Subject: Tape laying head for our robot taping cells

Hello,

We supply robot taping cells to machine builders, who put them into lines for trim, seals and panels. We need a head for the robot's wrist that feeds adhesive foam tape, peels off its liner, presses the tape down along the robot's path and cuts it. We expect 100 a year. It is a premium product: a stopped line costs more than the head.

Our floor cabinet stays. It sends the tape through a hose 26 mm outside and 24 mm inside, and sucks the waste liner back through a 19 mm hose. It also gives 24 V (36 W at most) and signals on a 25-pin D-sub cable, and 5.5 bar air in an 8 mm tube. It needs up to 0.3 s to follow when the robot starts.

The robot carries 10 kg on an ISO 9409-1-50-4-M6 flange. Please keep the head under 8 kg and within 470 x 240 x 350 mm, hoses apart. On one side, the tape's centre must get within 25 mm of a tall wall.

The first tape is acrylic foam, 12 x 1.1 mm, on a 0.2 mm liner. Tapes up to 16 mm wide will follow, and you may change parts for them. We lay at 300 mm/s and press with 50 N. That force must stay between 40 and 60 N where the surface lies 2 mm high or low. The cut must go through the tape and leave the liner whole. Its depth must be set by hand in steps of 0.05 mm or finer.

The blade must be covered, and must open by itself if air or power fails. Operators must reach the tape feed without tools. Halls reach 40 °C and can be damp.

A small precision machine shop will build it. There is no money for moulds or dies, and its mill vises are too narrow for large plates.

Regards

**Design reasoning**

**What the brief asks of the head**

Three loads size the head: 50 N upward at the pressing roller, the blade's blow, and the pull on tape and liner. The wall sets the layout. If the tape ran under the wrist's axis, half of a 144 mm deep housing would stand between it and the wall, 72 mm against the 25 allowed. So the tape runs 18 mm behind the front cover, and motors and valves sit behind it. The price is leverage: the roller is 203 mm ahead of the wrist axis and 115 mm to one side, so 50 N puts 50 × 0.233 = 11.7 N m on the robot's wrist.

**A loop that also changes planes**

The incoming tape crosses the line on which the outgoing tape runs down the nose, so the two need separate planes. I set them 26 mm apart. Twisting foam tape across would take length that I don't have. Instead the storage loop's pulley leans 35°: its 45.3 mm diameter × sin 35° gives the 26 mm.

The pulley slides 60 mm on a profile rail, which stores 120 mm of tape, or 0.4 s at 300 mm/s. A swinging arm would be simpler, but it would turn the lean with it and steer the tape off its planes. An 8 mm cylinder pushes the pulley out. It could give 50 mm² × 0.55 MPa, about 27 N; a regulator sets it to 10 N, so each strand carries 5 N at any position, which a spring would not hold.

**Feeding tape, drawing off liner**

A 50 mm knurled roller meters the tape. Its 0.3 N m closed-loop stepper drives it through a 2:1 belt, rated 0.55 N m at the roller, or 0.55 / 0.025 = 22 N of pull. Direct drive would leave 12 N, too little margin over the loop's 5 N and the unknown drag of hose and guide.

A 30 mm roller draws the liner with the same drive, run in torque mode: 0.15 N m / 0.015 m = 10 N, whatever the feed does. Sprung rollers with silicone tyres press on the feed roller with 10 N and on the liner roller with 25 N. Silicone suits the feed side, where the tyre meets bare adhesive.

**Cutting to the liner and no further**

The tape is cut on a hardened anvil before it is peeled, while the liner still carries it. A cut after the peel edge would bring the blade to the customer's part.

The cutter works at 12 N m. The blade is 89 mm from the pivot, so it gets about 135 N, less the return spring's share. The actuator pulls at 56 mm, hence 215 N. A cylinder would need 215 / 0.55 = 391 mm², which means a 25 mm bore, and its barrel won't fit the 24.5 mm between nose cover and spine. A 10 mm pneumatic muscle does, and its stroke is only about 5 mm.

A ball bearing on the cutter lands on a 12° hardened wedge, which stops the edge 0.2 mm above the anvil, on the liner. The wedge's back lies on the spine, so only a fifth of the blow (sin 12°) points along the adjusting screw. One click is a tenth of a 0.8 mm pitch: 0.08 × sin 12° × 89/73 = 0.02 mm at the blade. The range is 1 mm up and 0.5 mm down.

**Peeling and pressing**

The liner turns round an edge of 0.5 mm radius, and the tape goes on under a PTFE-coated roller close behind. Two springs, each 8.7 N/mm and compressed 8 mm, give 140 N at 19 mm from the arms' pivot. The roller is 53 mm out, so it presses with 140 × 19/53 = 50 N. Where the work lies 2 mm high or low, the springs change by 0.7 mm and the nominal force stays between about 45 and 55 N. Leaving this to the robot's force control would tie the head to certain robots.

**Spine and frame**

The nose hangs on an 8 mm aluminium spine behind the tape. The muscle pulls 15.5 mm beside the spine's middle, so the plate is left nearly solid behind it. Upright main and back plates, 8 mm thick, are joined by a 10 mm top plate and a floor plate into a box under the wrist adapter. Where two dowels locate a frame plate, the tip or the anvil, one sits in a hole and the other in a slot, so they don't fight over spacing.

**Making a hundred a year**

Without moulds, the pieces fall into families:
- Plates and blocks are milled from 6061. Large outlines are cut on a spoil board, since the vises don't reach, and holes in the edges are made in jigs.
- Shafts, posts, housings and nylon idlers are turned.
- Covers, cranks and other thin flat pieces are laser cut; only the housing cover has a bend.
- Corner duct, collar, clamp, tape guide, liner guide and shroud are printed in PA12 powder, which allows curved channels.
- Blade and anvil are O1 and the wedge is 16MnCr5, ground after hardening.

Motors, belts, rail, cylinder, muscle, valves, sensors and bearings are bought.

**Hoses, cables and lost power**

Both hoses plug into a printed collar. A two-part clamp grips the collar, the woven sleeve, the cable and the air tube. Cable and air plug in from outside at the end plate, which carries the junction board and comes off with it. The valves' plug fits no other socket on the board. Without power the cutter's valve vents the muscle, and a spring opens the blade; the same spring acts if air alone fails.

**Assembly and service**

Spindles, loop and idlers go on the main plate first. The tip is built on the bench with cutter and muscle, joined to the spine, and the nose goes on as one unit. Motors, valves, board and housing follow, then conduit, tape and covers.

The front cover is held shut by magnets and swings up 120° on friction hinges. A slotted stay drops and holds each nip open until a finger lifts it. Each motor comes out sideways on its plate, with the head still on the robot.

In service the tip is threaded with the shroud on, since taking it off would bare the edge. A polyester strip, 10 mm wide and 0.3 mm thick, is to come in the box; the model doesn't include it yet. It is slid down the nose's guide and out between peel edge and roller; its tail is pressed onto the tape's end and draws it through. Tape, liner and strip are 1.1 + 0.2 + 0.3 = 1.6 mm thick, against 2.4 mm under the guide's lips, 7.5 mm under the open blade and about 3 mm at the roller. The liner is then peeled off by hand and led back round the tip from below, where the shroud is open.

**Against the brief**

- Mass: met, 7.2 kg against 8.
- Size: met, about 421 x 210 x 318 mm without hoses, with the pressing roller hanging free, within 470 x 240 x 350.
- Wall: met, 22 mm over the hinge screws' heads, where 25 are allowed.
- Flange, hoses, cable and air: met, with four M6 on a 50 mm circle, sockets for 26 and 19 mm hoses, a 25-pin D-sub and an 8 mm push-in inlet.
- Power: met, 1.15 A × 24 V = 28 W of 36.
- Cabinet's 0.3 s: met if the loop is full at the start; it lasts 0.4 s.
- 300 mm/s: the drives are rated for it; laying quality is to be tested.
- Pressing force: 45 to 55 N with nominal springs, but not yet met with a usual spring tolerance of 10%, as 55 × 1.1 = 60.5 N. The springs must be bought or sorted to within 5%.
- Depth steps: met, 0.02 mm for the 0.05 asked. A full cut and a whole liner are to be tested on each tape.
- Covered blade that opens by itself: the cover is met in work and in threading by the shroud, not yet met while a jam under it is cleared; opening is met by the spring and venting valve; how fast the blade pulls free of sticky tape is to be tested.
- Tape feed reached without tools: met at the rollers and the loop, and at the tip for threading once the strip is supplied; not yet met for a jam at the tip, where the shroud is screwed on.
- Tape to 16 mm: not yet met. The 17 mm lane takes it, but lets its edge stand 8.5 mm from the middle, and the 16.4 mm blade reaches only 8.2 mm. A wider blade has to be worked out with the arms beside it; the model doesn't have these, nor the guide and pressing roller for this width.
- 40 °C and damp: bearing seats in nylon are 0.12 mm under size against swelling; to be tested. Blade, anvil, wedge and pressing springs are bare steel that rusts, so they need a stainless grade or a coating. How warm the motors get in the closed housing has to be worked out.
- 100 a year without moulds or dies: met. Cost: not costed.
- Few line stops: not shown. Endurance runs must give the life of blade, muscle, belts and tyres, and from it the intervals for changing them.

Some weak spots are still open. The tape must stand still for the cut, a stroke set to about 0.1 s; the buyer has yet to say whether the robot may pause for it. The muscle bends the nose, and I estimate that the pressing roller moves 0.85 mm sideways in a cut. Unless the buyer can allow that, the spine must be made stiffer. On narrow or soft tape the blade may come down up to 0.5 mm further, because lever and tip give, so depth must be set for each tape. Reaching the blade, or a jam under the shroud, means taking out the shroud's two screws.

That last one can't stay, because the edge then lies bare and the muscle can still drive it down. Before release, a jam must clear without tools and with the edge covered, and the muscle must stay vented whenever the shroud is off. So the shroud needs a latch, and a safety switch that cuts the current to the cutter's valve as it opens; the edge needs a guard of its own, which stays on when the shroud comes off. The guard's shape, the switch's place, its lead and its tie to the cell's stop circuit have to be worked out. The model doesn't have these changes yet: its shroud is still screwed on, and nothing in it covers the edge or keeps the muscle vented while the shroud is off.

design.py (build123d, millimetres) builds the pieces and their assembly, and ends with product, the parts list, where each made piece names the folder of its shop programs. Its other words: bodies: what moves as one, the first standing still; joins: how the copies of a body hold; joints: a tree, each at 0 in the pose drawn; stops: copies that meet at the end of a range; loops: pins that close a linkage; couples: gears, screws, belts and cables; followers: pushed along until they touch; springs: their two ends; cables: drawn only; order: each copy with the way it comes from, and how far; show: about six seconds of the product at work; stands: false if it is held, hung or bolted down; mounted: what a wall, door or bench holds; hosted: borne by the machine named in part_of; bends: pressed aside as the other moves; part_of: the larger machine; in_place: wound, tied or threaded where it sits; yearly: how many are made in a year; spec: the ratings, loads, sizes and flows of such a product; drives: what moves each axis; tools: tool points with their payload. Part 1 of 4:

FILE: design.py
"""Applicator head: feeds, peels, presses down and cuts adhesive tape under a robot's wrist."""

import math
from functools import cache

from build123d import *


# Two flat frames lie in the head's side: (x, z) along the cover, and (a, b) down the nose and out of the tape's running face.
# y runs into the head from the face of the main cover. Plates are drawn in one of the two, with Z toward the cover.
NOSE_X, NOSE_Z, SLOPE = 302, 173, 60


def polar(centre, radius, angle):
    return centre[0] + radius * math.cos(math.radians(angle)), centre[1] + radius * math.sin(math.radians(angle))


def xz(a, b):
    """A point of the nose's frame in the cover's frame."""
    return polar(polar((NOSE_X, NOSE_Z), a, -SLOPE), b, 90 - SLOPE)


def slope_at(z, b):
    """Where the sloping line at b reaches the height z."""
    return xz((xz(0, b)[1] - z) / math.sin(math.radians(SLOPE)), b)


def square_at(z, a):
    """Where the line square to the slope at a reaches the height z."""
    return xz(a, (z - xz(a, 0)[1]) / math.cos(math.radians(SLOPE)))


def moved_by(points, origin):
    return [(origin[0] + u, origin[1] + v) for u, v in points]


def relative(point, origin):
    return point[0] - origin[0], point[1] - origin[1]


def grid(us, vs):
    return [(u, v) for u in us for v in vs]


def circle_of(count, radius, start=90, centre=(0, 0)):
    return [polar(centre, radius, start + 360 * k / count) for k in range(count)]


# Threads: pitch, clearance hole, counterbore and its depth.
PITCH = {2.5: 0.45, 3: 0.5, 4: 0.7, 5: 0.8, 6: 1.0, 8: 1.25}
CLEAR = {2.5: 2.9, 3: 3.4, 4: 4.5, 5: 5.5, 6: 6.6}
COUNTERBORE = {3: (6, 3.4), 4: (7.5, 4.5), 5: (9.5, 5.5), 6: (11, 6.5)}
EDGE_BREAK, LEAD_IN, PRESS = 0.3, 0.3, 0.02  # a dowel's hole is reamed so much under size
DOWEL_SLOT = 1  # of two dowels one locates, and the other only clocks, in a slot so much longer than it is wide

# Tape: 12 x 1.1 acrylic foam on its liner, in a lane for tape up to 16 x 16. The tape guide and the wet-out's arms and roller are changed with
# the tape, over 7 thick the cutter and its shroud too, and over 10 a feed roller of 40 diameter takes it under the hinge; only this tape's set is drawn
TAPE_W, TAPE_T, LINER_T, LANE = 12, 1.1, 0.2, 17
TRACK = TAPE_W + 0.6  # of the guide and the wet-out roller, which centre the tape
OUT_Y, IN_Y = 18, 44  # the tape's planes on its way out and in
LANE_BACK = OUT_Y + LANE / 2

# Frame
TOP_Z, SKIRT_Z = 292, 139
STRIP_Y, PLATE_Y, PLATE_T = 27, 61, 8
BOX_Y = PLATE_Y + PLATE_T
STRIP_W, STRIP_T, STRIP_X = PLATE_Y - STRIP_Y, 8, (56, 216)
STRIP_SCREWS = [(x, TOP_Z - STRIP_T / 2) for x in (64, 104, 144)]
INLET_B, INLET_END = (2.5, 12.5), -13
INLET_SCREWS = [(a, sum(INLET_B) / 2) for a in (-118, -63, -23)]
INLET_TOOLING_HOLE = (-89.5, 6)
TAPE_IN_A, TAPE_WINDOW, LINER_OUT_A, LINER_BORE = -75, 18, -49.5, 17

# Housing behind the main plate
BOX_X, BOX_Z, BOX_A, BOX_B = 152, 156, -11, 9.5
BACK_Y, BACK_T = 197, 8
BOX_W, REAR_Y = BACK_Y - BOX_Y, BACK_Y + BACK_T
TOP_T, TOP_END_X, TOP_EDGE_R = 10, 250, 6
TOP_SCREWS, TOP_DOWELS = ([(x, TOP_Z - TOP_T / 2) for x in row] for row in ((162, 216), (171, 238)))
TOP_DOWEL_L = 12
FLOOR_T, FLOOR_END_B = 8, -49
FLOOR_SCREWS = [(BOX_A - FLOOR_T / 2, b) for b in (-3, -24)]
END_T, END_TOP_A = 3, -118
END_NOTCH = (80, -109, 104)  # front edge, the notch's top and the y it reaches back to
END_SCREWS = [(-80, BACK_Y + BACK_T / 2), (-45, BACK_Y + BACK_T / 2), (BOX_A - FLOOR_T / 2, 125), (BOX_A - FLOOR_T / 2, 160)]
SHELL_T, SHELL_R, SHELL_GAP, SHELL_END_X = 2, 2, 0.5, 254
SHELL_SIDE_SCREWS = [(BACK_Y + BACK_T / 2, 180), (BACK_Y + BACK_T / 2, 240), (110, TOP_Z - TOP_T / 2), (165, TOP_Z - TOP_T / 2)]  # y, z
SHELL_FOOT_SCREWS = [180, 240]  # x
SHELL_CABLE, SHELL_CABLE_D, SHELL_SLIT = (105, 227), 8, 5  # y, z; the lead leaves by the slit when the cover comes off

# Mount: ISO 9409-1-50-4-M6 robot flange
WRIST = (205, (PLATE_Y + REAR_Y) / 2)
ADAPTER_W, ADAPTER_L, ADAPTER_T = 77, REAR_Y - PLATE_Y + 2, 10
ADAPTER_ROW = (REAR_Y - PLATE_Y - PLATE_T) / 2
ADAPTER_SCREWS, ADAPTER_DOWELS = grid((-25, 25), (-ADAPTER_ROW, ADAPTER_ROW)), [(-11, -ADAPTER_ROW), (-11, ADAPTER_ROW)]
ADAPTER_DOWEL_L, ADAPTER_SLOT = 16, 2
FLANGE_D, FLANGE_T, FLANGE_PCD, FLANGE_PILOT, PILOT_H, FLANGE_BORE = 63, 6, 50, 31.5, 4, 20
FLANGE_BOLTS, FLANGE_DOWEL = circle_of(4, FLANGE_PCD / 2, 45), (FLANGE_PCD / 2, 0)
FLANGE_SCREWS = circle_of(2, FLANGE_PCD / 2)

# Main cover and its hinges
COVER_T, COVER_TOP, COVER_R, COVER_LEFT = 2, 295, 43.5, -3.5
COVER_LOBE, COVER_LOBE_R = (229, 254), 35
SKIRT_X, SKIRT_LOW, NOTCH_X = 143.5, 142, 234.5
HINGE_X, HINGE_W, HINGE_Y, HINGE_Z, HINGE_H = (58, 223), 16, 19, 296, 10
HINGE_BASE_H, HINGE_PLAY, HINGE_SCREW_Y, HINGE_SCREW_OFF = 8, 0.4, (36, 50), 16
HINGE_BARREL_D, HINGE_PIN_D, HINGE_PIN_IN, KNURL = 7, 4, 14, 0.05  # two friction inserts hold 0.2 N m, and the cover's weight asks 0.1
CATCHES, STRIKE_L, POST_D = [(55.5, 214), (160, 204)], 6, 8

# Drives: two spindles of one kind, each belted 2:1 to a NEMA 17 closed-loop stepper
FEED_R, LINER_R = 25, 15
FEED_A = -109
FEED, LINER = xz(FEED_A, -FEED_R), (187, 182)
BELT_CENTRES, BELT_T, BELT_W, BIG_TEETH, SMALL_TEETH, BELT_PITCH = 39.5, 0.8, 6, 40, 20, 2
FEED_MOTOR, LINER_MOTOR = polar(FEED, BELT_CENTRES, 180), polar(LINER, BELT_CENTRES, 0)
SPINDLE_D, SPINDLE_L, SPINDLE_FLANGE_D, SPINDLE_FLANGE_T, SPINDLE_PCD = 22, 40, 38, 4, 30
SPINDLE_SCREWS = circle_of(3, SPINDLE_PCD / 2, 30)
SHAFT_D, SHAFT_FLAT, SHAFT_COLLAR_D = 8, 0.5, 10.4
BIG_BEARING, SMALL_BEARING = (8, 16, 5, 10.6), (5, 11, 5, 6.9)  # 688 and 685: bore, outside, width, inner ring
HUB_D, HUB_L = 18, 6
PULLEY_Y, PULLEY_L, PULLEY_HUB = 87, 16, 7
MOTOR_PLATE_Y, MOTOR_PLATE_T = 89, 4
MOTOR_Y, MOTOR_W, MOTOR_L = MOTOR_PLATE_Y + MOTOR_PLATE_T, 42, 64
MOTOR_HOLES, MOTOR_PILOT = grid((-15.5, 15.5), (-15.5, 15.5)), 22  # NEMA 17
MOTOR_EARS, MOTOR_SLOT = [(27, 20), (27, -20), (-27, 0)], 2  # X points to the spindle
MOTOR_POSTS = moved_by(MOTOR_EARS, FEED_MOTOR) + [relative(LINER_MOTOR, ear) for ear in MOTOR_EARS]
DRIVER_WAY = 7.5  # through the back plate, to each motor plate's screws

# Idlers run on shoulder screws, 5 x M4
SHOULDER_D, SHOULDER_L, SHOULDER_LONG, SHOULDER_THREAD = 5, 20, 25, 6
SPACER_D, END_PLAY = 6.8, 0.1
SHIM_D, SHIM_T = 7, 0.5  # under each screw's head, so that it bears on the inner ring alone; the bearings are sunk by as much
IDLER_SPACER_L, INLET_SPACER_L = (length - LANE - END_PLAY + SHIM_T for length in (SHOULDER_L, SHOULDER_LONG))
NYLON_PRESS = 0.12  # a bearing's seat in nylon is so much under size, as it grows by 0.09 when warm and damp
IDLER_R, IDLER_FLANGE_R, FLANGE_W = 9, 11, 1.5
NIP_CORE_D, TYRE_BORE, TYRE_W = 14, 13.5, LANE - 2 * FLANGE_W

# Buffer: the pulley leans, so that the loop also carries the tape from one plane to the other
BUFFER, BUFFER_LEAN, BUFFER_STROKE = (45, 254.5), 35, 60
BUFFER_Y = (IN_Y + OUT_Y) / 2
BUFFER_R = (IN_Y - OUT_Y) / 2 / math.sin(math.radians(BUFFER_LEAN))
BUFFER_DROP = BUFFER_R * math.cos(math.radians(BUFFER_LEAN))
RAIL_Z, RAIL_X, RAIL_L, RAIL_H = 263, 20, 110, 6.5  # size 9 profile rail
RAIL_HOLES = [15 + 20 * k for k in range(5)]
BLOCK_L, BLOCK_W, BLOCK_H, BLOCK_HOLES = 40, 20, 10, grid((-8, 8), (-7.5, 7.5))
CARRIAGE_W, CARRIAGE_T, CARRIAGE_LOW, CARRIAGE_TOP = 26, 13, -12, 20
RAM_Y, RAM_Z, RAM_BORE, RAM_L = 45, 278, 8, 90
RAM_NOSE, RAM_NOSE_L, RAM_PITCH, RAM_NUT = 8, 13, 0.75, (10, 3)
BRACKET_X, BRACKET_T, BRACKET_SCREWS_Z = 136, 9, (257, 267)
RAM_PORT_X = BRACKET_X + BRACKET_T + RAM_L - 7
RULER_X, RULER_L, RULER_Z, RULER_W = 20, 120, 275, 16  # the position sensor behind the main plate: it reads from 30 to 130, and the magnet runs from 39 to 99
RULER_HOLES, RULER_SOCKET, RULER_NECK = (5, 98), 109, 18
EYE_AT, EYE_HOLES, EYE_WAY = (174, 253), (-9.5, 9.5), 12  # the splice sensor, and the hole that passes its plug
IDLER = xz(-91.5, -9.6)

# Nips: 10 N on the feed roller, 25 N on the liner roller
NIP_SPAN = 49  # between a spring's two pins: it pulls 24 N
FEED_NIP, FEED_NIP_PIVOT, FEED_NIP_HOOK = polar(FEED, FEED_R + LINER_T + TAPE_T + IDLER_R + 0.01, 140), (192, 244.5), (189.3, 232.3)
LINER_NIP, LINER_NIP_PIVOT, LINER_NIP_HOOK = polar(LINER, LINER_R + LINER_T + IDLER_R, 215), (132, 198), (144, 150)
FEED_SPRING_TURN, LINER_SPRING_TURN = 165, -4
FEED_NIP_POST, LINER_NIP_POST = polar(FEED_NIP_HOOK, NIP_SPAN, FEED_SPRING_TURN), polar(LINER_NIP_HOOK, NIP_SPAN, LINER_SPRING_TURN)
ARM_T, FEED_ARM_Y, LINER_ARM_Y = 6, 29.5, 2.6
NIP_JOURNAL, NIP_BUSH_D, NIP_POST_D = 7, 9, 10
HOOK_Y, HOOK_GROOVE = 19, (0.7, 1.5)  # the springs' plane; depth and width of a hook's groove
SPRING_POST_TIP, SPRING_PIN_D, SPRING_PIN_SPIGOT, SPRING_PIN_L = 4, 6, 5, 25
STAY_Y, STAY_T, STAY_SLOT, STAY_DROP = 26, 2, 6.5, 4.5  # the slot lets a nip's spring pin go so far
FEED_NIP_OPEN, LINER_NIP_OPEN = 31.5, 7.7

# Nose
NOSE_COVER_Y, NOSE_EDGE_B = 3, 2.5
NOSE_END_A, NOTCH_A, NOTCH_B = 121, 81, -13.7
NOSE_LOW = lambda a: -93 + a * math.tan(math.radians(SLOPE - 45))  # the nose's lower edge slopes 45 degrees
SPINE_Y, SPINE_T = 29.5, 8
SPINE_BACK = SPINE_Y + SPINE_T
ROOT_A = -35
ROOT_SCREWS, ROOT_DOWELS = [(-27, b) for b in (-12, -58, -74)], [(-17, -14), (-17, -60)]
AIR_WAY, SENSOR_WAY, WAY_D = (-23, -34), (-23, -43), 7
COVER_POSTS, COVER_POST_D, COVER_POST_GROOVE = [(-25.5, -92.5), (100, -18), (114, -57.5)], 7, (6, 1.5)
GUIDE_A, GUIDE_SCREWS = (-11.5, 54, 81), [(12.5, -6), (45, -6)]
LINER_GUIDE_A, LINER_GUIDE_L = -18, 42
LINER_GUIDE_SCREWS = (12, 32)
TURN, TURN_R = (128, -53), 5.5  # the roller that turns the liner up the nose

# Tip
SIDE_T, RUN_GAP = 2, 0.3
PEEL_A, PEEL_ANGLE, PEEL_R, ANVIL_A = 195, 41, 0.5, 169
UNDERSIDE = lambda a: -(PEEL_A - a) * math.tan(math.radians(PEEL_ANGLE))
ANVIL_SCREWS, BLOCK_SCREWS = [(178.5, -10), (186.5, -3.4)], [(164.5, -6), (164.5, -17)]
ANVIL_DOWELS, ANVIL_DOWEL_L, ANVIL_DOWEL_DEPTH = grid((-11.5,), (-5, 5)), 10, 5.5  # b, and off the tape's middle
SIDE_GUIDE_B, SIDE_GUIDE_OVER, SOLE_A = 1.5, 1.5, 192
BLADE_NOTCH_A, BLADE_NOTCH_B, BLADE_NOTCH_FLARE = (177, 181), -1, 1  # in the side guides, where the blade comes down
TIP_START_A, TIP_ARM_B, TIP_ROOT_A = 82, -12, 123
PAD_SCREWS, PAD_DOWELS = [(134, -35), (139.5, -22)], [(141.5, -34), (131, -22)]
PAD_DOWEL_L, SIDE_DOWEL_L = 16, 22
CHEEK_DOWELS, CHEEK_SCREW, SHROUD_SCREW = [(85.5, -6), (101.5, -8.2)], (91, -6), (98.5, -3.8)
CROSS_D, CROSS_L = 6, LANE + 2 * RUN_GAP

# Wet-out: it stands in mid-stroke, on the work. The roller presses with 46 N as it lands and with 57 N at its upper stop, where the peel edge is still 1.7 off the work.
WET_PIVOT, WET_BAR, WET_TOE, WET_ROLLER, WET_SWING = (152, -27), (152, -8), (152, -14.5), (197.9, 8), 3
WET_R, WET_RIM, WET_ROLLER_L = 4.5, 0.5, LANE
WET_BEARING = (3, 7, 3, 4.3)  # 683
WET_AXLE_D, WET_AXLE_SEAT = WET_BEARING[0] - 0.02, 2.95  # the axle slides through its bearings, and is tight in the arms' reamed holes
WET_BUSH = (CROSS_D, 8, 8)  # ISO 3547, one in each end of the pivot's bore: bore, outside, length
WET_BAR_A, WET_BAR_B, WET_BAR_R = (146, 156), (-17.5, -3.5), 2.5
WET_WINDOW_A, WET_WINDOW_H, WET_SEAT, WET_SPRINGS_Z = 128, 11.2, 3.5, (-4.2, 4.2)

PIVOT, PIVOT_D, BUSH_D = (91, 21.7), 5, 7
LEVER_W, LEVER_UNDER_B, LEVER_DOWELS, LEVER_SCREW = LANE - 0.2, 11, [(109, 18), (125.5, 15)], (117, 16.5)
BLADE_A, BLADE_T, BLADE_EDGE_B, BLADE_H, BLADE_W, BLADE_BEVEL = 180, 1, 7.5, 10, 16.4, 20
BLADE_SCREW_B, BLADE_SCREWS_Z, LEDGE = 14, (-4.5, 4.5), (0.8, 1.2)  # the ledge's reach and thickness
CUT = -4.73  # the edge comes down to the liner
MUSCLE_B, ANCHOR_A, CRANK_A = -34, -40, 108
EYE_REACH, FITTING_D, FITTING_L, HOSE_D = 13, 16, 16, 12
MUSCLE_L = CRANK_A - ANCHOR_A - 2 * EYE_REACH
STOP_ROLLER, STOP_PIN_BODY, HOME_SENSOR, SENSOR_PITCH = (5, 16, 5), 7, (81, -35), 0.5  # the roller is a 625 bearing
STOP_PIN_D = STOP_ROLLER[0]

# Depth of cut: the thumb screw draws a wedge along the spine, and the cranks' roller lands on it with 150 N. One click moves the blade 0.02.
ADJUST_A, ADJUST_TURN = 55.4, 90 + SLOPE - 45  # where the thumb screw enters the spine's edge, and its heading
ADJUST_M, ADJUST_JOURNAL, ADJUST_BORE_L = 5, 6, 7
WEDGE_AT, WEDGE_L, WEDGE_W, WEDGE_BACK, WEDGE_THIN, WEDGE_ANGLE = 17, 14, 7.6, 4, 3.6, 12
WEDGE_TRAVEL = (-4, 2)  # further toward the knob, which lifts the blade, since the cutter gives under the muscle's pull
KNOB_GAP, KNOB_NECK, KNOB_D, KNOB_L, KNOB_STEPS = 9, 9, 13, 6.5, 10
KEEPER, KEEPER_D = (2, 4), 6  # the index reaches into this groove in the neck
BALL_D, BALL_IN, DETENT_L = 3, 0.5, 10  # the ball drops so far into a flute
BALL_AT = (KNOB_D / 2 + BALL_D / 2 - BALL_IN, 0, KNOB_GAP + KNOB_L / 2)
FLUTES = circle_of(KNOB_STEPS, BALL_AT[0], 0)
INDEX_GAP, INDEX_Y, INDEX_FOOT, INDEX_SCREWS = 1.5, 12, 2.5, grid((-7.5, 7.5), (4.5,))  # room for the liner, the front face, the foot's thickness

# Conduit
BOOT_A, BOOT_Y, BOOT_R = (-95, -32), (28, 60), 9
CLAMP_B, CLAMP_Y, CLAMP_PITCH, CLAMP_GAP = (68, 94), (20, 75), 40, 0.8
CLAMP_ROOM = 0.3  # at each side of the collar, which the clamp grips by its front and back
BOOT_MID, CLAMP_MID = sum(BOOT_A) / 2, sum(CLAMP_B) / 2
BOOT_ROWS = [(INLET_B[1], 0, BOOT_Y[0]), (18, 2, 25), (32, 2, 23), (34, 1.2, 22.8), (44, 1.2, 22), (46, 0.5, 21.8), (CLAMP_B[0] - 0.2, 0.5, 20.3)]  # b, wider by, front face
COLLAR_SCREWS = grid((-89.5, -37.5), (IN_Y - 7, IN_Y + 7))
DUCT_HOSE_D, LINE_D, LINE_SQUEEZE = 19, 8, 0.5
TAPE_HOSE_D, TAPE_HOSE_BORE, FUNNEL_L = 26, 24, 6  # it passes tape of 16 x 16, and a funnel leads on into the collar's window
CABLE_AT, AIR_AT = grid((-74, -53), (BOOT_Y[1] + (LINE_D - LINE_SQUEEZE) / 2,))
SLEEVE_B, SLEEVE_SECTION, SLEEVE_Y, HEM = 86, (65.4, 42.8, 10), 48.2, (3, 1.2)
SLEEVE_PATH = [(-62, 48, 123, 70, 50), (-54, 52, 174, 66, 60), (-46, 64, 222, 61, 60), (-37, 88, 263, 58, 58), (-33, 128, 297, 55, 55),
               (-36, 182, 325, 52, 52), (-50, 248, 346, 50, 50), (-79, 318, 361, 49, 49), (-109, 375, 371, 48, 48)]  # a, y, b, width, depth
DUCT = [(-72, OUT_Y, -66), (-70.5, 20, -52), (-65, 27, -36), (-56, 37, -18), (-50.5, 43, -5), (LINER_OUT_A, IN_Y, INLET_B[0] - 0.2)]  # a, y, b
DUCT_SCREWS, DUCT_FOOT = [(-54, -60), (-87, -52)], 5  # both are reached from the front

# Valves, regulator and junction board
VALVES, VALVES_SIZE, VALVE_HOLES = (174, 194), (42, 66, 46), grid((0,), (-28, 28))
REGULATOR_Y, REGULATOR_PORTS, REGULATOR_SCREWS = 86, (-6, -16), [(79.5, -35), (92.5, -35)]
BOARD_AT, BOARD_SIZE, BOARD_R, BOARD_T, BOARD_GAP = (-65.5, 150), (88, 56), 2, 1.6, 10  # a, y: inside the end plate, with its length along y
BOARD_HOLES, DSUB_AT, DSUB_JACKS = grid((-39, 39), (-23, 23)), (-2, 10), grid((-23.55, 23.55), (0,))
SOCKETS = {"feed": (-23, -19), "liner": (-2, -19), "valves": (15, -19), "position": (-27, -6), "splice": (-12, -6), "home": (14, -6)}
LAMP_AT, LAMP_WINDOW = (38, -10), 6  # the 24 V lamp shows through the end plate
DSUB_WINDOW, BULKHEAD_AT, BULKHEAD_M, BULKHEAD_NUT = (17, 56), (-29.5, 176), 14, (17, 4)  # the umbilical and the air are plugged in from outside
JST_XH, JST_PH = (2.5, 4.9, 5.75, 7), (2, 3.9, 4.5, 6)  # pitch, both ends, depth, height
MOTOR_LEAD, SENSOR_LEAD, VALVE_LEAD = (JST_XH, 6), (JST_XH, 3), (JST_PH, 3)  # the valves' plug fits no other socket


# ---------------------------------------------------------------- places

def side(point, y):
    """A place in the cover's frame, with Z toward the cover."""
    return Location(Plane((point[0], y, point[1]), x_dir=(1, 0, 0), z_dir=(0, -1, 0)))


def nose(point, y):
    """A place in the nose's frame, with Z toward the cover."""
    return side(xz(*point), y) * Rot(0, 0, -SLOPE)


def slope(point, b):
    """A place (a, y) on a face that slopes with the nose, with Z out of it."""
    return nose((point[0], b), point[1]) * Rot(-90, 0, 0)


def aimed(origin, way, x_dir=None):
    return Location(Plane(origin, x_dir=x_dir, z_dir=way))


ORIGIN = (0, 0)
FLIP = Rot(180, 0, 0)


# ---------------------------------------------------------------- features

def outline(*corners):
    """A closed outline through (u, v) or (u, v, radius)."""
    with BuildSketch(mode=Mode.PRIVATE) as sketch:
        with BuildLine():
            Polyline(*[c[:2] for c in corners], close=True)
        make_face()
        for corner in corners:
            if len(corner) > 2:
                fillet(sketch.vertices().sort_by_distance((*corner[:2], 0))[0], corner[2])
    face = sketch.sketch.face()
    return face if face.normal_at().Z > 0 else -face


def wrap(wheels, out=0.0, closed=False):
    """Lines and arcs of a band laid round wheels (u, v, radius; clockwise if positive), so far out from them."""
    rim = lambda w, heading: polar(w, w[2] + out, heading + 90)
    pairs = list(zip(wheels, wheels[1:] + wheels[:1] * closed))
    headings = [math.degrees(math.atan2(q[1] - p[1], q[0] - p[0]) - math.asin((p[2] - q[2]) / math.dist(p[:2], q[:2]))) for p, q in pairs]
    edges = []
    for k, ((p, q), heading) in enumerate(zip(pairs, headings)):
        edges.append(Edge.make_line(rim(p, heading), rim(q, heading)))
        if closed or k + 1 < len(pairs):
            onward, hand = headings[(k + 1) % len(pairs)], math.copysign(1, q[2])
            half = hand * (hand * (heading - onward) % 360) / 2
            edges.append(Edge.make_three_point_arc(rim(q, heading), rim(q, heading - half), rim(q, onward)))
    return edges


def link(*wheels):
    """The outline round bosses, clockwise; a negative radius is a hollow."""
    face = Face(Wire(wrap(list(wheels), closed=True)))
    return face if face.normal_at().Z > 0 else -face


def band(wheels, inner, outer):
    """The section of a strip that runs over wheels from the first point to the last."""
    low, high = wrap(wheels, inner), wrap(wheels, outer)
    return Face(Wire([*low, *high, Edge.make_line(low[0] @ 0, high[0] @ 0), Edge.make_line(low[-1] @ 1, high[-1] @ 1)]))


def slab(face, start, end, mode=Mode.ADD, plane=Plane.XY):
    """Extrudes an outline from one height to another."""
    extrude(plane.offset(start) * face, amount=end - start, dir=plane.z_dir, mode=mode)


def turned(*profile, mode=Mode.ADD):
    """Revolves a half section (diameter, z) about Z."""
    revolve(Plane.XZ * outline(*[(p[0] / 2, *p[1:]) for p in profile]), Axis.Z, mode=mode)


def bush(bore, outside, length, edge=EDGE_BREAK):
    """A plain sleeve on Z = 0 with broken outer edges."""
    turned((bore, 0), (outside - 2 * edge, 0), (outside, edge), (outside, length - edge), (outside - 2 * edge, length), (bore, length))


def on(z, points):
    """Places for holes that go down from the height z."""
    return [Pos(*p, z) for p in points]


def under(z, points):
    """Places for holes that go up from the height z."""
    return [Pos(*p, z) * FLIP for p in points]


def holes(places, d, depth):
    with Locations(*places):
        Cylinder(d / 2, depth, align=(Align.CENTER, Align.CENTER, Align.MAX), mode=Mode.SUBTRACT)


def tapped(places, size, depth):
    """Blind threads, drilled three pitches deeper."""
    holes(places, size, depth)
    holes(places, size - PITCH[size], depth + 3 * PITCH[size])


def reamed(places, d, depth, through=False):
    """Holes for dowels, pins and bushes, with a lead-in at each open end."""
    holes(places, d, depth)
    with Locations(*places, *[place * Pos(0, 0, -depth) * FLIP for place in places if through]):
        Cone(d / 2, d / 2 + LEAD_IN, LEAD_IN, align=(Align.CENTER, Align.CENTER, Align.MAX), mode=Mode.SUBTRACT)


def slotted(place, width, depth, taper=0):
    """A dowel's slot along X that goes down from a place."""
    with BuildSketch(mode=Mode.PRIVATE) as sketch:
        SlotCenterToCenter(DOWEL_SLOT, width)
    extrude(place * sketch.face(), amount=-depth, taper=taper, mode=Mode.SUBTRACT)


def dowel_pair(places, d, depth, through=False):
    """A reamed hole for the first dowel, and for the second a slot that points at it, with a lead-in at each open end."""
    hole, slot = places
    u, v, _ = (slot.inverse() * hole).position
    slot = slot * Rot(0, 0, math.degrees(math.atan2(v, u)))
    reamed([hole], d, depth, through)
    slotted(slot, d, depth)
    slotted(slot, d + 2 * LEAD_IN, LEAD_IN, taper=45)
    if through:
        slotted(slot * Pos(0, 0, -depth) * FLIP, d + 2 * LEAD_IN, LEAD_IN, taper=45)


def counterbored(places, size, depth):
    holes(places, CLEAR[size], depth)
    holes(places, *COUNTERBORE[size])


def block(x, y, z, mode=Mode.ADD):
    """A box between two limits on each axis."""
    with Locations((x[0], y[0], z[0])):
        Box(x[1] - x[0], y[1] - y[0], z[1] - z[0], align=(Align.MIN,) * 3, mode=mode)


def rod(d, start, end, at=Location(), mode=Mode.ADD):
    with Locations(at * Pos(0, 0, start)):
        Cylinder(d / 2, end - start, align=(Align.CENTER, Align.CENTER, Align.MIN), mode=mode)


def rounded(u, v, radius):
    return outline((u[0], v[0], radius), (u[1], v[0], radius), (u[1], v[1], radius), (u[0], v[1], radius))


def flat_piece(face, thickness, *drillings, fits=()):
    """A plate on Z = 0 with through holes, each set as (diameter, points); the fits are reamed."""
    with BuildPart() as plate:
        slab(face, 0, thickness)
        for d, points in drillings:
            holes(on(thickness, points), d, thickness)
        for d, points in fits:
            reamed(on(thickness, points), d, thickness, through=True)
    return plate.part


def sleeve(bore, outside, length, edge=EDGE_BREAK):
    with BuildPart() as part:
        bush(bore, outside, length, edge)
    return part.part


# ---------------------------------------------------------------- frame and housing

def adapter_holes(z):
    """The mount's threads and dowel hole in the top edge of an upright plate."""
    up = lambda u: aimed((WRIST[0] + u, TOP_Z, z), (0, 1, 0))
    tapped([up(u) for u in {u for u, _ in ADAPTER_SCREWS}], 5, 12)
    reamed([up(ADAPTER_DOWELS[0][0])], 4 - PRESS, ADAPTER_DOWEL_L / 2)


MAIN_DOWELS = [xz(*p) for p in ROOT_DOWELS]


def make_main_plate():
    t = PLATE_T
    with BuildPart() as plate:
        slab(outline((2, TOP_Z, 41), (2, 208, 41), (123, 208, 7), (123, 188, 6), (145, 188, 7), (145, SKIRT_Z, 5), (*square_at(SKIRT_Z, BOX_A), 10),
                     (*xz(BOX_A, INLET_B[1]), 3), (*slope_at(TOP_Z, INLET_B[1]), 10)), 0, t)
        holes(on(t, [FEED, LINER]), SPINDLE_D, t)
        holes(on(t, moved_by(SPINDLE_SCREWS, FEED) + moved_by(SPINDLE_SCREWS, LINER) + [(RAIL_X + u, RAIL_Z) for u in RAIL_HOLES]
                 + [(BRACKET_X + BRACKET_T / 2, z) for z in BRACKET_SCREWS_Z] + [(RULER_X + u, RULER_Z) for u in RULER_HOLES]
                 + [(EYE_AT[0], EYE_AT[1] + v) for v in EYE_HOLES]), 3, t)
        holes(on(t, [xz(*p) for p in INLET_SCREWS + DUCT_SCREWS] + MOTOR_POSTS + [IDLER]), 4, t)
        reamed(on(t, MAIN_DOWELS), 4 - PRESS, t, through=True)
        dowel_pair(on(t, TOP_DOWELS), 4, t, through=True)
        holes(on(t, [xz(*p) for p in ROOT_SCREWS]), 5, t)
        holes(on(t, CATCHES + [FEED_NIP_PIVOT, LINER_NIP_PIVOT, FEED_NIP_POST, LINER_NIP_POST]), CLEAR[4], t)
        holes(on(t, [xz(*AIR_WAY), xz(*SENSOR_WAY), (RAM_PORT_X, RAM_Z)]), WAY_D, t)
        holes(on(t, [EYE_AT]), EYE_WAY, t)
        counterbored(on(t, TOP_SCREWS), 4, t)
        counterbored(on(t, [xz(*p) for p in FLOOR_SCREWS]), 3, t)
        counterbored(under(0, STRIP_SCREWS), 3, t)
        adapter_holes(t / 2)
    return plate.part


def on_end_plate(*points):
    """Points of the junction board as (a, y)."""
    return moved_by([(v, u) for u, v in points], BOARD_AT)


def make_back_plate():
    t = BACK_T
    with BuildPart() as plate:
        slab(outline((BOX_X, TOP_Z), (BOX_X, BOX_Z, 3), square_at(BOX_Z, BOX_A), xz(BOX_A, BOX_B), (*slope_at(TOP_Z, BOX_B), 8)), 0, t)
        counterbored(under(0, TOP_SCREWS), 4, t)
        counterbored(under(0, [xz(*p) for p in FLOOR_SCREWS]), 3, t)
        holes(on(t, moved_by(VALVE_HOLES, VALVES)), 4, t)
        holes(on(t, MOTOR_POSTS), DRIVER_WAY, t)
        dowel_pair(on(t, TOP_DOWELS), 4, t, through=True)
        adapter_holes(t / 2)
        tapped([aimed((*xz(a, BOX_B), REAR_Y - y), (*polar(ORIGIN, 1, 90 - SLOPE), 0)) for a, y in END_SCREWS if y > BACK_Y], 3, 7)
        tapped([aimed((BOX_X, z, REAR_Y - y), (-1, 0, 0)) for y, z in SHELL_SIDE_SCREWS if y > BACK_Y], 3, 7)
        tapped([aimed((x, BOX_Z, t / 2), (0, -1, 0)) for x in SHELL_FOOT_SCREWS], 3, 7)
    return plate.part


def top_edges(points):
    """Places in the top plate's front and back edges."""
    return [aimed((x - BOX_X, y, TOP_T / 2), (0, way, 0)) for x, _ in points for y, way in ((0, -1), (BOX_W, 1))]


def make_top_plate():
    """Lies flat: X along the cover, Y from the main plate back."""
    length = TOP_END_X - BOX_X
    with BuildPart() as plate:
        block((0, length), (0, BOX_W), (0, TOP_T))
        fillet(plate.edges().filter_by(Axis.Y).group_by(Axis.Z)[-1].sort_by(Axis.X)[-1], TOP_EDGE_R)
        tapped(top_edges(TOP_SCREWS), 4, 10)
        reamed(top_edges(TOP_DOWELS), 4 - PRESS, TOP_DOWEL_L / 2)
        tapped([aimed((0, y - BOX_Y, TOP_T / 2), (-1, 0, 0)) for y, _ in SHELL_SIDE_SCREWS if y < BACK_Y], 3, 7)
    return plate.part


def make_floor_plate():
    """Lies flat, underside up: X from the main plate back, Y along b."""
    with BuildPart() as plate:
        block((0, BOX_W), (FLOOR_END_B, BOX_B), (0, FLOOR_T))
        tapped([aimed((x, b, FLOOR_T / 2), (way, 0, 0)) for _, b in FLOOR_SCREWS for x, way in ((0, -1), (BOX_W, 1))], 3, 9)
        tapped([aimed((y - BOX_Y, BOX_B, FLOOR_T / 2), (0, 1, 0)) for _, y in END_SCREWS if y < BACK_Y], 3, 7)
        holes(on(FLOOR_T, [(y - BOX_Y, b) for y, b in REGULATOR_SCREWS]), 3, FLOOR_T)
        holes(on(FLOOR_T, [(REGULATOR_Y - BOX_Y, b) for b in REGULATOR_PORTS]), 8, FLOOR_T)
    return plate.part


def make_end_plate():
    """Carries the junction board and the air inlet, and comes off with them."""
    front, top, deep = END_NOTCH
    with BuildPart() as plate:
        slab(outline((END_TOP_A, front, 1), (top, front, 1), (top, deep, 4), (-4, deep, 1), (-4, REAR_Y, 1), (END_TOP_A, REAR_Y, 1)), 0, END_T)
        holes(on(END_T, END_SCREWS + on_end_plate(*BOARD_HOLES)), CLEAR[3], END_T)
        holes(on(END_T, [BULKHEAD_AT]), BULKHEAD_M + 0.5, END_T)
        holes(on(END_T, on_end_plate(LAMP_AT)), LAMP_WINDOW, END_T)
        with BuildSketch(), Locations(*on_end_plate(DSUB_AT)):
            RectangleRounded(*DSUB_WINDOW, 1)
        extrude(amount=END_T, mode=Mode.SUBTRACT)
    return plate.part


def make_housing_cover():
    """One bend; Z = 0 is the underside, X = 0 the inside of the upright leg."""
    width, height, reach = REAR_Y - BOX_Y - SHELL_GAP, TOP_Z - BOX_Z + SHELL_T, SHELL_END_X - BOX_X
    with BuildPart() as cover:
        slab(outline((-SHELL_T, height), (-SHELL_T, 0, SHELL_R + SHELL_T), (reach, 0), (reach, SHELL_T), (0, SHELL_T, SHELL_R), (0, height)), -width, 0, plane=Plane.XZ)
        leg = lambda y, z: aimed((-SHELL_T, y - BOX_Y - SHELL_GAP, z - BOX_Z + SHELL_T), (-1, 0, 0))
        holes([leg(*p) for p in SHELL_SIDE_SCREWS], CLEAR[3], SHELL_T)
        holes([leg(*SHELL_CABLE)], SHELL_CABLE_D, SHELL_T)
        _, y, z = leg(*SHELL_CABLE).position
        block((-SHELL_T, 0), (0, y), (z - SHELL_SLIT / 2, z + SHELL_SLIT / 2), Mode.SUBTRACT)
        holes(on(SHELL_T, [(x - BOX_X, width - BACK_T / 2) for x in SHELL_FOOT_SCREWS]), CLEAR[3], SHELL_T)
    return cover.part


def hinge_screws():
    return grid((HINGE_X[0] + HINGE_SCREW_OFF, HINGE_X[1] - HINGE_SCREW_OFF), HINGE_SCREW_Y)


def make_top_strip():
    """Lies flat: X along the cover, Y from its front edge back."""
    with BuildPart() as strip:
        block((0, STRIP_X[1] - STRIP_X[0] - 0.2), (0, STRIP_W), (0, STRIP_T))
        holes(on(STRIP_T, [(x - STRIP_X[0], y - STRIP_Y) for x, y in hinge_screws()]), 4, STRIP_T)
        tapped([aimed((x - STRIP_X[0], STRIP_W, STRIP_T / 2), (0, 1, 0)) for x, _ in STRIP_SCREWS], 3, 9)
    return strip.part


def ab(point):
    """A point of the cover's frame in the nose's frame."""
    x, z = relative(point, (NOSE_X, NOSE_Z))
    return polar(ORIGIN, math.hypot(x, z), math.degrees(math.atan2(z, x)) + SLOPE)


def make_inlet_plate():
    inner, outer = INLET_B
    low = TOP_Z - STRIP_T
    with BuildPart() as plate:
        slab(outline(ab((STRIP_X[1], TOP_Z)), ab((STRIP_X[1], low)), (*ab(slope_at(low, inner)), 7), (INLET_END, inner, 2), (INLET_END, outer, 6), (*ab(slope_at(TOP_Z, outer)), 10)), 0, STRIP_W)
        counterbored(on(STRIP_W, INLET_SCREWS), 4, STRIP_W)
        holes(on(STRIP_W, [INLET_TOOLING_HOLE]), 2, 3)
        inside = lambda a, y: aimed((a, inner, PLATE_Y - y), (0, -1, 0))
        half = TAPE_WINDOW / 2
        slab(rounded((TAPE_IN_A - half, TAPE_IN_A + half), (PLATE_Y - IN_Y - half, PLATE_Y - IN_Y + half), 2.5), -outer, -inner, Mode.SUBTRACT, Plane.XZ)
        holes([inside(LINER_OUT_A, IN_Y)], LINER_BORE, outer - inner)
        counterbored([inside(*p) for p in COLLAR_SCREWS], 3, outer - inner)
    return plate.part


def make_adapter_plate():
    t = ADAPTER_T
    with BuildPart() as plate:
        slab(rounded((-ADAPTER_W / 2, ADAPTER_W / 2), (-ADAPTER_L / 2, ADAPTER_L / 2), 1), 0, t)
        holes(on(t, ADAPTER_SCREWS), CLEAR[5], t)
        reamed(on(t, ADAPTER_DOWELS[:1]), 4, t, through=True)
        with BuildSketch(), Locations(ADAPTER_DOWELS[1]):  # the back plate's dowel only clocks the head
            SlotCenterToCenter(ADAPTER_SLOT, 4, rotation=90)
        extrude(amount=t, mode=Mode.SUBTRACT)
        reamed(on(t, [FLANGE_DOWEL]), 6, t, through=True)
        holes(on(t, [ORIGIN]), FLANGE_PILOT, t)
        counterbored(under(0, FLANGE_BOLTS), 6, t)
        counterbored(under(0, FLANGE_SCREWS), 4, t)
    return plate.part


def make_wrist_adapter():  # ISO 9409-1-50-4-M6
    pilot, t, c = FLANGE_PILOT - 0.03, FLANGE_T, 0.5
    with BuildPart() as disc:
        turned((FLANGE_BORE, -PILOT_H), (pilot - 2 * c, -PILOT_H), (pilot, c - PILOT_H), (pilot, 0), (FLANGE_D - 2 * c, 0), (FLANGE_D, c), (FLANGE_D, t - c), (FLANGE_D - 2 * c, t),
               (pilot, t), (pilot, t + PILOT_H - c), (pilot - 2 * c, t + PILOT_H), (FLANGE_BORE, t + PILOT_H))
        holes(on(t, FLANGE_BOLTS), CLEAR[6], t)
        holes(on(t, FLANGE_SCREWS), 4, t)
        reamed(on(t, [FLANGE_DOWEL]), 6 - PRESS, t)
    return disc.part


# ---------------------------------------------------------------- covers and hinges

def cover_lobe(gap):
    """The main cover's rounded front corner, with the hollow that leads down from it."""
    return [(*COVER_LOBE, COVER_LOBE_R + gap), (NOTCH_X + 8, 212.5, gap - 8)]


def make_main_cover():
    low, centre = COVER_TOP - 2 * COVER_R, (COVER_LEFT + COVER_R, COVER_TOP - COVER_R)
    with BuildPart() as cover:
        slab(link((*centre, COVER_R), (242, COVER_TOP - 3, 3), *cover_lobe(0), (NOTCH_X - 1, 183, 1), (193, SKIRT_LOW + 2, 2), (SKIRT_X + 3, SKIRT_LOW + 3, 3), (SKIRT_X - 10, low - 10, -10)), 0, COVER_T)
        for x in HINGE_X:
            slab(rounded((x - HINGE_W / 2, x + HINGE_W / 2), (HINGE_Z - HINGE_H / 2, HINGE_Z + HINGE_H / 2), 1), 0, COVER_T)
        holes(on(COVER_T, [(x, HINGE_Z) for x in HINGE_X] + CATCHES), CLEAR[4], COVER_T)
    return cover.part


CORNER_Z, CORNER_KNEE, CORNER_R = 180, 273, 25


def make_nose_cover():
    edge = lambda a: xz(a, NOSE_LOW(a))
    return flat_piece(outline((NOTCH_X + 1, CORNER_Z, 1), (CORNER_KNEE, CORNER_Z, CORNER_R), (*xz(-25, NOSE_EDGE_B), 2), (*xz(NOTCH_A, NOSE_EDGE_B), 1), (*xz(NOTCH_A, NOTCH_B), 1),
                              (*xz(NOSE_END_A, NOTCH_B), 2), (*edge(NOSE_END_A), 2), (*edge(-29), 4)), COVER_T, (CLEAR[4], [xz(*p) for p in COVER_POSTS + GUIDE_SCREWS[:1]]))


NUT_AT, NUT_SIZE = 7, (7, 3.2)
ALONG_X = Rot(0, 90, 0)


def make_hinge_arm():
    """The pin's axis is X; the cover is screwed to the end at -Y, into a nut in a slot."""
    reach, half = HINGE_Y - COVER_T, HINGE_H / 2
    with BuildPart() as arm:
        slab(outline((-reach, -half), (half, -half, half - 0.1), (half, half, half - 0.1), (-reach, half)), -HINGE_W / 2, HINGE_W / 2, plane=Plane.YZ)
        reamed([Pos(HINGE_W / 2, 0, 0) * ALONG_X], HINGE_BARREL_D, HINGE_W, through=True)
        holes([aimed((0, -reach, 0), (0, -1, 0))], CLEAR[4], 12)
        block((-NUT_SIZE[0] / 2 - 0.15, NUT_SIZE[0] / 2 + 0.15), (NUT_AT - HINGE_Y, NUT_AT - HINGE_Y + NUT_SIZE[1] + 0.3), (-half, half), Mode.SUBTRACT)
    return arm.part


def hinge_base(hand):
    """On the top strip, inboard of its arm; the origin is on the pin, in the middle of the arm."""
    low, top, start = TOP_Z - HINGE_Z, TOP_Z - HINGE_Z + HINGE_BASE_H, HINGE_W / 2 + HINGE_PLAY
    across = lambda *u: sorted(hand * v for v in u)
    with BuildPart() as base:
        slab(rounded(across(0, start + 17), (STRIP_Y - HINGE_Y, PLATE_Y - HINGE_Y - 4), 2), low, top)
        slab(outline((-4, low, 2), (12, low), (12, top), (-4, top, 2)), *across(start, start + 17), plane=Plane.YZ)
        reamed([Pos(hand * start, 0, 0) * Rot(0, -90 * hand, 0)], HINGE_PIN_D, HINGE_PIN_IN)
        screws = on(top, [(hand * HINGE_SCREW_OFF, y - HINGE_Y) for y in HINGE_SCREW_Y])
        holes(screws, CLEAR[4], HINGE_BASE_H)
        holes(screws, 8.4, 2.4)
    return base.part


def make_hinge_base_left():
    return hinge_base(1)


def make_hinge_base_right():
    return hinge_base(-1)


def make_strike():
    return sleeve(4, POST_D, STRIKE_L)


def make_catch_post():
    length = PLATE_Y - COVER_T - STRIKE_L
    with BuildPart() as post:
        bush(0, POST_D, length)
        tapped(under(0, [ORIGIN]), 4, 10)
        holes(on(length, [ORIGIN]), 6.05, 3)
    return post.part


def make_cover_post():
    """Screwed to the spine from behind, so that it keeps the cutter's spring in its groove when the cover is off."""
    d, (root, width), top, hook = COVER_POST_D, COVER_POST_GROOVE, SPINE_Y - NOSE_COVER_Y - COVER_T, SPINE_Y - OUT_Y
    with BuildPart() as post:
        turned((0, 0), (d - 0.4, 0), (d, 0.2), (d, hook - width / 2), (root, hook - width / 2), (root, hook + width / 2), (d, hook + width / 2), (d, top - 0.2), (d - 0.4, top), (0, top))
        tapped(under(0, [ORIGIN]), 4, 9.5)
        tapped(on(top, [ORIGIN]), 4, 7.5)
    return post.part


# ---------------------------------------------------------------- drives

def make_spindle_housing():
    outside, width = BIG_BEARING[1] - 0.015, BIG_BEARING[2]
    pilot, c, top = SPINDLE_D - 0.03, EDGE_BREAK, PLATE_T + SPINDLE_FLANGE_T
    with BuildPart() as housing:
        turned((outside + 2 * c, 0), (pilot - 1, 0), (pilot, 0.5), (pilot, PLATE_T), (SPINDLE_FLANGE_D, PLATE_T), (SPINDLE_FLANGE_D, top - c), (SPINDLE_FLANGE_D - 2 * c, top), (SPINDLE_D, top),
               (SPINDLE_D, SPINDLE_L - c), (SPINDLE_D - 2 * c, SPINDLE_L), (outside + 2 * c, SPINDLE_L), (outside, SPINDLE_L - c), (outside, SPINDLE_L - width), (14, SPINDLE_L - width),
               (14, width), (outside, width), (outside, c))
        holes(on(top, SPINDLE_SCREWS), CLEAR[3], SPINDLE_FLANGE_T)
    return housing.part


SHAFT_COLLAR = (PULLEY_Y - BOX_Y + SPINDLE_L, PULLEY_Y - LANE_BACK)
SHAFT_L = SHAFT_COLLAR[1] + LANE + HUB_L
SHAFT_FLATS = [(0, PULLEY_L), (SHAFT_L - 9, SHAFT_L)]


def make_drive_shaft():
    """Z = 0 at the belt's end; the collar stands between the front bearing and the roller."""
    seat, c = SHAFT_D - 0.02, 0.5
    with BuildPart() as shaft:
        turned((0, 0), (seat - 2 * c, 0), (seat, c), (seat, SHAFT_COLLAR[0]), (SHAFT_COLLAR_D, SHAFT_COLLAR[0]), (SHAFT_COLLAR_D, SHAFT_COLLAR[1]), (seat, SHAFT_COLLAR[1]),
               (seat, SHAFT_L - c), (seat - 2 * c, SHAFT_L), (0, SHAFT_L))
        for flat in SHAFT_FLATS:
            block((-SHAFT_D, SHAFT_D), (SHAFT_D / 2 - SHAFT_FLAT, SHAFT_D), flat, Mode.SUBTRACT)
    return shaft.part


def make_shaft_spacer():
    return sleeve(SHAFT_D + 0.1, SHAFT_COLLAR_D, PULLEY_Y - PULLEY_L - BOX_Y, 0.2)


HUB_SCREW = aimed((0, HUB_D / 2, LANE + HUB_L / 2), (0, 1, 0))


def drive_roller(radius):
    """Knurled on its rim; a set screw in the hub bears on the shaft's flat."""
    c, top = 0.5, LANE + HUB_L
    with BuildPart() as roller:
        turned((SHAFT_D, 0), (2 * radius - 2 * c, 0), (2 * radius, c), (2 * radius, LANE - c), (2 * radius - 2 * c, LANE), (HUB_D, LANE), (HUB_D, top - c), (HUB_D - 2 * c, top), (SHAFT_D, top))
        holes([HUB_SCREW], 3, HUB_D / 2)
    return roller.part


def make_feed_roller():
    return drive_roller(FEED_R)


def make_liner_roller():
    return drive_roller(LINER_R)


def make_motor_plate():
    """Slides under three screws beside the motor to tension the belt. To change that, it comes out with the motor, past the housing cover or the end plate."""
    (near, side_by), (far, _), corner, r = MOTOR_EARS[0], MOTOR_EARS[2], MOTOR_HOLES[-1][0], 5.5
    near, far = near + MOTOR_SLOT / 2, far - MOTOR_SLOT / 2
    with BuildPart() as plate:
        slab(link((far, 0, r), (-corner, corner, r), (near, side_by, r), (near, -side_by, r), (-corner, -corner, r)), 0, MOTOR_PLATE_T)
        with BuildSketch(), Locations(*MOTOR_EARS):
            SlotCenterToCenter(MOTOR_SLOT, CLEAR[4])
        extrude(amount=MOTOR_PLATE_T, mode=Mode.SUBTRACT)
        holes(on(MOTOR_PLATE_T, [ORIGIN]), MOTOR_PILOT + 0.3, MOTOR_PLATE_T)
        holes(on(MOTOR_PLATE_T, MOTOR_HOLES), CLEAR[3], MOTOR_PLATE_T)
    return plate.part

# ---------------------------------------------------------------- idlers, nips and buffer

def idler(radius, flange, track=LANE):
    """A nylon wheel on two 685 bearings; Z = 0 is the back of the tape's lane."""
    seat, depth = SMALL_BEARING[1] - NYLON_PRESS, SMALL_BEARING[2] + SHIM_T
    near, far, d = (LANE - track) / 2, (LANE + track) / 2, 2 * radius
    over = FLANGE_W - near
    rim = [(2 * flange, -over), (2 * flange, near), (d, near), (d, far), (2 * flange, far), (2 * flange, LANE + over)]
    with BuildPart() as wheel:
        turned((seat + 0.6, -over), *rim, (seat + 0.6, LANE + over), (seat, LANE + over - 0.3), (seat, LANE - depth), (9.5, LANE - depth), (9.5, depth), (seat, depth), (seat, 0.3 - over))
    return wheel.part


def make_buffer_pulley():
    return idler(BUFFER_R, BUFFER_R + 3)


def make_inlet_idler():
    return idler(IDLER_R, IDLER_FLANGE_R)


def make_nip_core():
    """The tyre is stretched on between its two low rims."""
    return idler(NIP_CORE_D / 2, NIP_CORE_D / 2 + 0.5, TYRE_W)


def make_nip_tyre():
    with BuildPart() as tyre:
        rod(2 * IDLER_R, 0, TYRE_W)
        holes(on(TYRE_W, [ORIGIN]), TYRE_BORE, TYRE_W)
    return tyre.part


def make_idler_spacer():
    return sleeve(SHOULDER_D + 0.1, SPACER_D, IDLER_SPACER_L, 0.1)


def make_bearing_sleeve():
    return sleeve(SHOULDER_D + 0.1, SPACER_D, LANE - 2 * (SMALL_BEARING[2] + SHIM_T), 0.1)


def make_inlet_spacer():
    return sleeve(SHOULDER_D + 0.1, SPACER_D, INLET_SPACER_L, 0.1)


def nip_arm(face, pivot, roller, hook):
    return flat_piece(face, ARM_T, (4, [relative(roller, pivot)]), fits=[(NIP_BUSH_D, [ORIGIN]), (SPRING_PIN_SPIGOT, [relative(hook, pivot)])])


def make_feed_nip_arm():
    at = lambda p: relative(p, FEED_NIP_PIVOT)
    return nip_arm(link((0, 0, 7.5), (*at(FEED_NIP), 5), (0.3, 0, 7.5), (*at(FEED_NIP_HOOK), 4.5)), FEED_NIP_PIVOT, FEED_NIP, FEED_NIP_HOOK)


def make_liner_nip_arm():
    """Its leg runs down beside the skirt, as a finger lever."""
    at = lambda *p: relative(p, LINER_NIP_PIVOT)
    face = link((0, 0, 7.5), (*at(141, 198), 7.5), (*at(*LINER_NIP), 5), (*at(156, 154), -6), (*at(144, 147), 5), (*at(132, 184), -6.4))
    return nip_arm(face, LINER_NIP_PIVOT, LINER_NIP, LINER_NIP_HOOK)


def make_nip_bush():
    return sleeve(NIP_JOURNAL, NIP_BUSH_D + 0.03, ARM_T)


def nip_post(arm_y):
    """Screwed to the main plate; the arm swings on its end, under a washer."""
    seat, journal = PLATE_Y - arm_y - ARM_T, NIP_JOURNAL - 0.05
    top = seat + ARM_T + 0.2
    with BuildPart() as post:
        turned((0, 0), (NIP_POST_D - 0.6, 0), (NIP_POST_D, 0.3), (NIP_POST_D, seat), (journal, seat), (journal, top - 0.3), (journal - 0.6, top), (0, top))
        tapped(under(0, [ORIGIN]), 4, 10)
        tapped(on(top, [ORIGIN]), 4, 9)
    return post.part


def make_feed_nip_post():
    return nip_post(FEED_ARM_Y)


def make_liner_nip_post():
    return nip_post(LINER_ARM_Y)


def hook_groove(d, z):
    """The groove for a spring's hook, in a pin's half section."""
    depth, width = HOOK_GROOVE
    return [(d, z - width / 2), (d - 2 * depth, z - width / 2), (d - 2 * depth, z + width / 2), (d, z + width / 2)]


def clip_groove(d, z, clip):
    """The groove for a DIN 6799 clip that stands on the height z."""
    root, _, thickness = clip
    return [(d, z), (root, z), (root, z + thickness + 0.05), (d, z + thickness + 0.05)]


ANCHOR_CLIP, PIVOT_CLIP, STAY_CLIP = (5, 11, 0.7), (4, 9, 0.7), (3.2, 7, 0.6)  # groove, outside, thickness
STAY_CLIP_Y = STAY_Y - STAY_T - 0.15


def make_spring_pin():
    """Pressed into a nip arm up to its shoulder."""
    d, tight, top = SPRING_PIN_D, SPRING_PIN_SPIGOT + 2 * PRESS, SPRING_PIN_L
    with BuildPart() as pin:
        turned((0, 0.2), (tight - 0.6, 0.2), (tight, 0.7), (tight, ARM_T), (d, ARM_T), *hook_groove(d, FEED_ARM_Y + ARM_T - HOOK_Y), (d, top - 0.5), (d - 1, top), (0, top))
    return pin.part


def make_spring_post():
    """The stay swings on its shoulder, under a clip."""
    d, seat, top = SPRING_POST_TIP, PLATE_Y - STAY_Y, PLATE_Y - HOOK_Y + 3
    with BuildPart() as post:
        turned((0, 0), (POST_D - 0.6, 0), (POST_D, 0.3), (POST_D, seat), (d, seat), *clip_groove(d, PLATE_Y - STAY_CLIP_Y, STAY_CLIP), *hook_groove(d, PLATE_Y - HOOK_Y), (d, top - 0.3), (d - 0.6, top), (0, top))
        tapped(under(0, [ORIGIN]), 4, 10)
    return post.part


def make_nip_stay():
    """Rides on a nip's spring pin, which the slot's end stops. There it drops, and its undercut notch keeps the nip open until a finger lifts it."""
    r, rim = SPRING_PIN_D / 2, 3
    near, far, low, high = NIP_SPAN - r - 1, NIP_SPAN + STAY_SLOT + r, -r - 2.5, r + STAY_DROP
    with BuildPart() as stay:
        slab(outline((-4.5, -4.5, 4.4), (near, low - rim, 5), (far + rim, low - rim, 3), (far + rim, high + rim, 3), (near + 2, high + rim, 3), (near - 6, 4.5, 5), (-4.5, 4.5, 4.4)), 0, STAY_T)
        slab(outline((near, r, r), (near, low, r), (far, low, 1), (far, high, 1), (far - 2 * r - 2, high, 2), (far - 2 * r - 0.8, r, 0.5)), 0, STAY_T, Mode.SUBTRACT)
        holes(on(STAY_T, [ORIGIN]), SPRING_POST_TIP + 0.3, STAY_T)
    return stay.part


LEAN = Rot(BUFFER_LEAN, 0, 0)
CARRIAGE_AXLE = Pos(0, BUFFER[1] - RAIL_Z, PLATE_Y - BLOCK_H - BUFFER_Y) * LEAN * Pos(0, 0, LANE / 2 - SHOULDER_L)
CARRIAGE_ROD = aimed((CARRIAGE_W / 2, RAM_Z - RAIL_Z, PLATE_Y - BLOCK_H - RAM_Y), (1, 0, 0))
CARRIAGE_MAGNET = (-6, RAM_Z - RAIL_Z)  # it ends 3 off the main plate, and gives the sensor 10 mT


def make_carriage():
    """On the rail's block; the pulley's axle stands on its leaning face."""
    with BuildPart() as carriage:
        block((-CARRIAGE_W / 2, CARRIAGE_W / 2), (CARRIAGE_LOW, CARRIAGE_TOP), (0, CARRIAGE_T))
        split(bisect_by=Plane(CARRIAGE_AXLE), keep=Keep.BOTTOM)
        holes(on(CARRIAGE_T, BLOCK_HOLES), CLEAR[3], CARRIAGE_T)
        holes(on(CARRIAGE_T, BLOCK_HOLES), COUNTERBORE[3][0], CARRIAGE_T - 3)
        tapped([CARRIAGE_AXLE], 4, 7)
        tapped([CARRIAGE_ROD], 4, 9)
        holes(under(0, [CARRIAGE_MAGNET]), 6.05, 3)
    return carriage.part


def make_cylinder_bracket():
    """Lies flat: X up the main plate from the cylinder's axis, Y out from the plate. The cylinder is turned in its plain hole to aim the port, and a nut draws it tight."""
    reach = PLATE_Y - RAM_Y
    with BuildPart() as bracket:
        slab(outline((BRACKET_SCREWS_Z[0] - RAM_Z - 4, 0), (5.7, 0), (5.7, reach + 7, 3), (BRACKET_SCREWS_Z[0] - RAM_Z - 4, reach + 7)), 0, BRACKET_T)
        holes(on(BRACKET_T, [(0, reach)]), RAM_NOSE + 0.1, BRACKET_T)
        counterbored([aimed((z - RAM_Z, reach + 7, BRACKET_T / 2), (0, 1, 0)) for z in BRACKET_SCREWS_Z], 3, reach + 7)
    return bracket.part


# ---------------------------------------------------------------- nose

ADJUST_AT = (ADJUST_A, NOSE_LOW(ADJUST_A))
ADJUSTER = aimed((*ADJUST_AT, SPINE_T / 2), (*polar(ORIGIN, -1, ADJUST_TURN), 0), (0, 0, 1))  # Z points out of the spine's edge
LOWER_EDGE = Pos(LINER_GUIDE_A, NOSE_LOW(LINER_GUIDE_A)) * Rot(0, 0, SLOPE - 45)  # X runs along the nose's lower edge


def swung(point, angle, pivot=PIVOT):
    """Where a point of the cutter, or of another lever, comes to lie."""
    u, v = relative(point, pivot)
    return polar(pivot, math.hypot(u, v), math.degrees(math.atan2(v, u)) + angle)


def by_adjuster(across, along, *radius):
    """A point so far beside the thumb screw's axis, and so far in from the spine's edge."""
    return *polar(polar(ADJUST_AT, along, ADJUST_TURN), across, ADJUST_TURN - 90), *radius


WEDGE_RISE = WEDGE_L * math.tan(math.radians(WEDGE_ANGLE))
LANDING = polar(by_adjuster(WEDGE_THIN + WEDGE_RISE / 2, WEDGE_AT + WEDGE_L / 2), STOP_ROLLER[1] / 2, ADJUST_TURN - 90 - WEDGE_ANGLE)  # the stop roller's centre in the cut
STOP_PIN = swung(LANDING, -CUT)


def liner_guide_screws():
    return [tuple((LOWER_EDGE * Pos(u, 5)).position)[:2] for u in LINER_GUIDE_SCREWS]
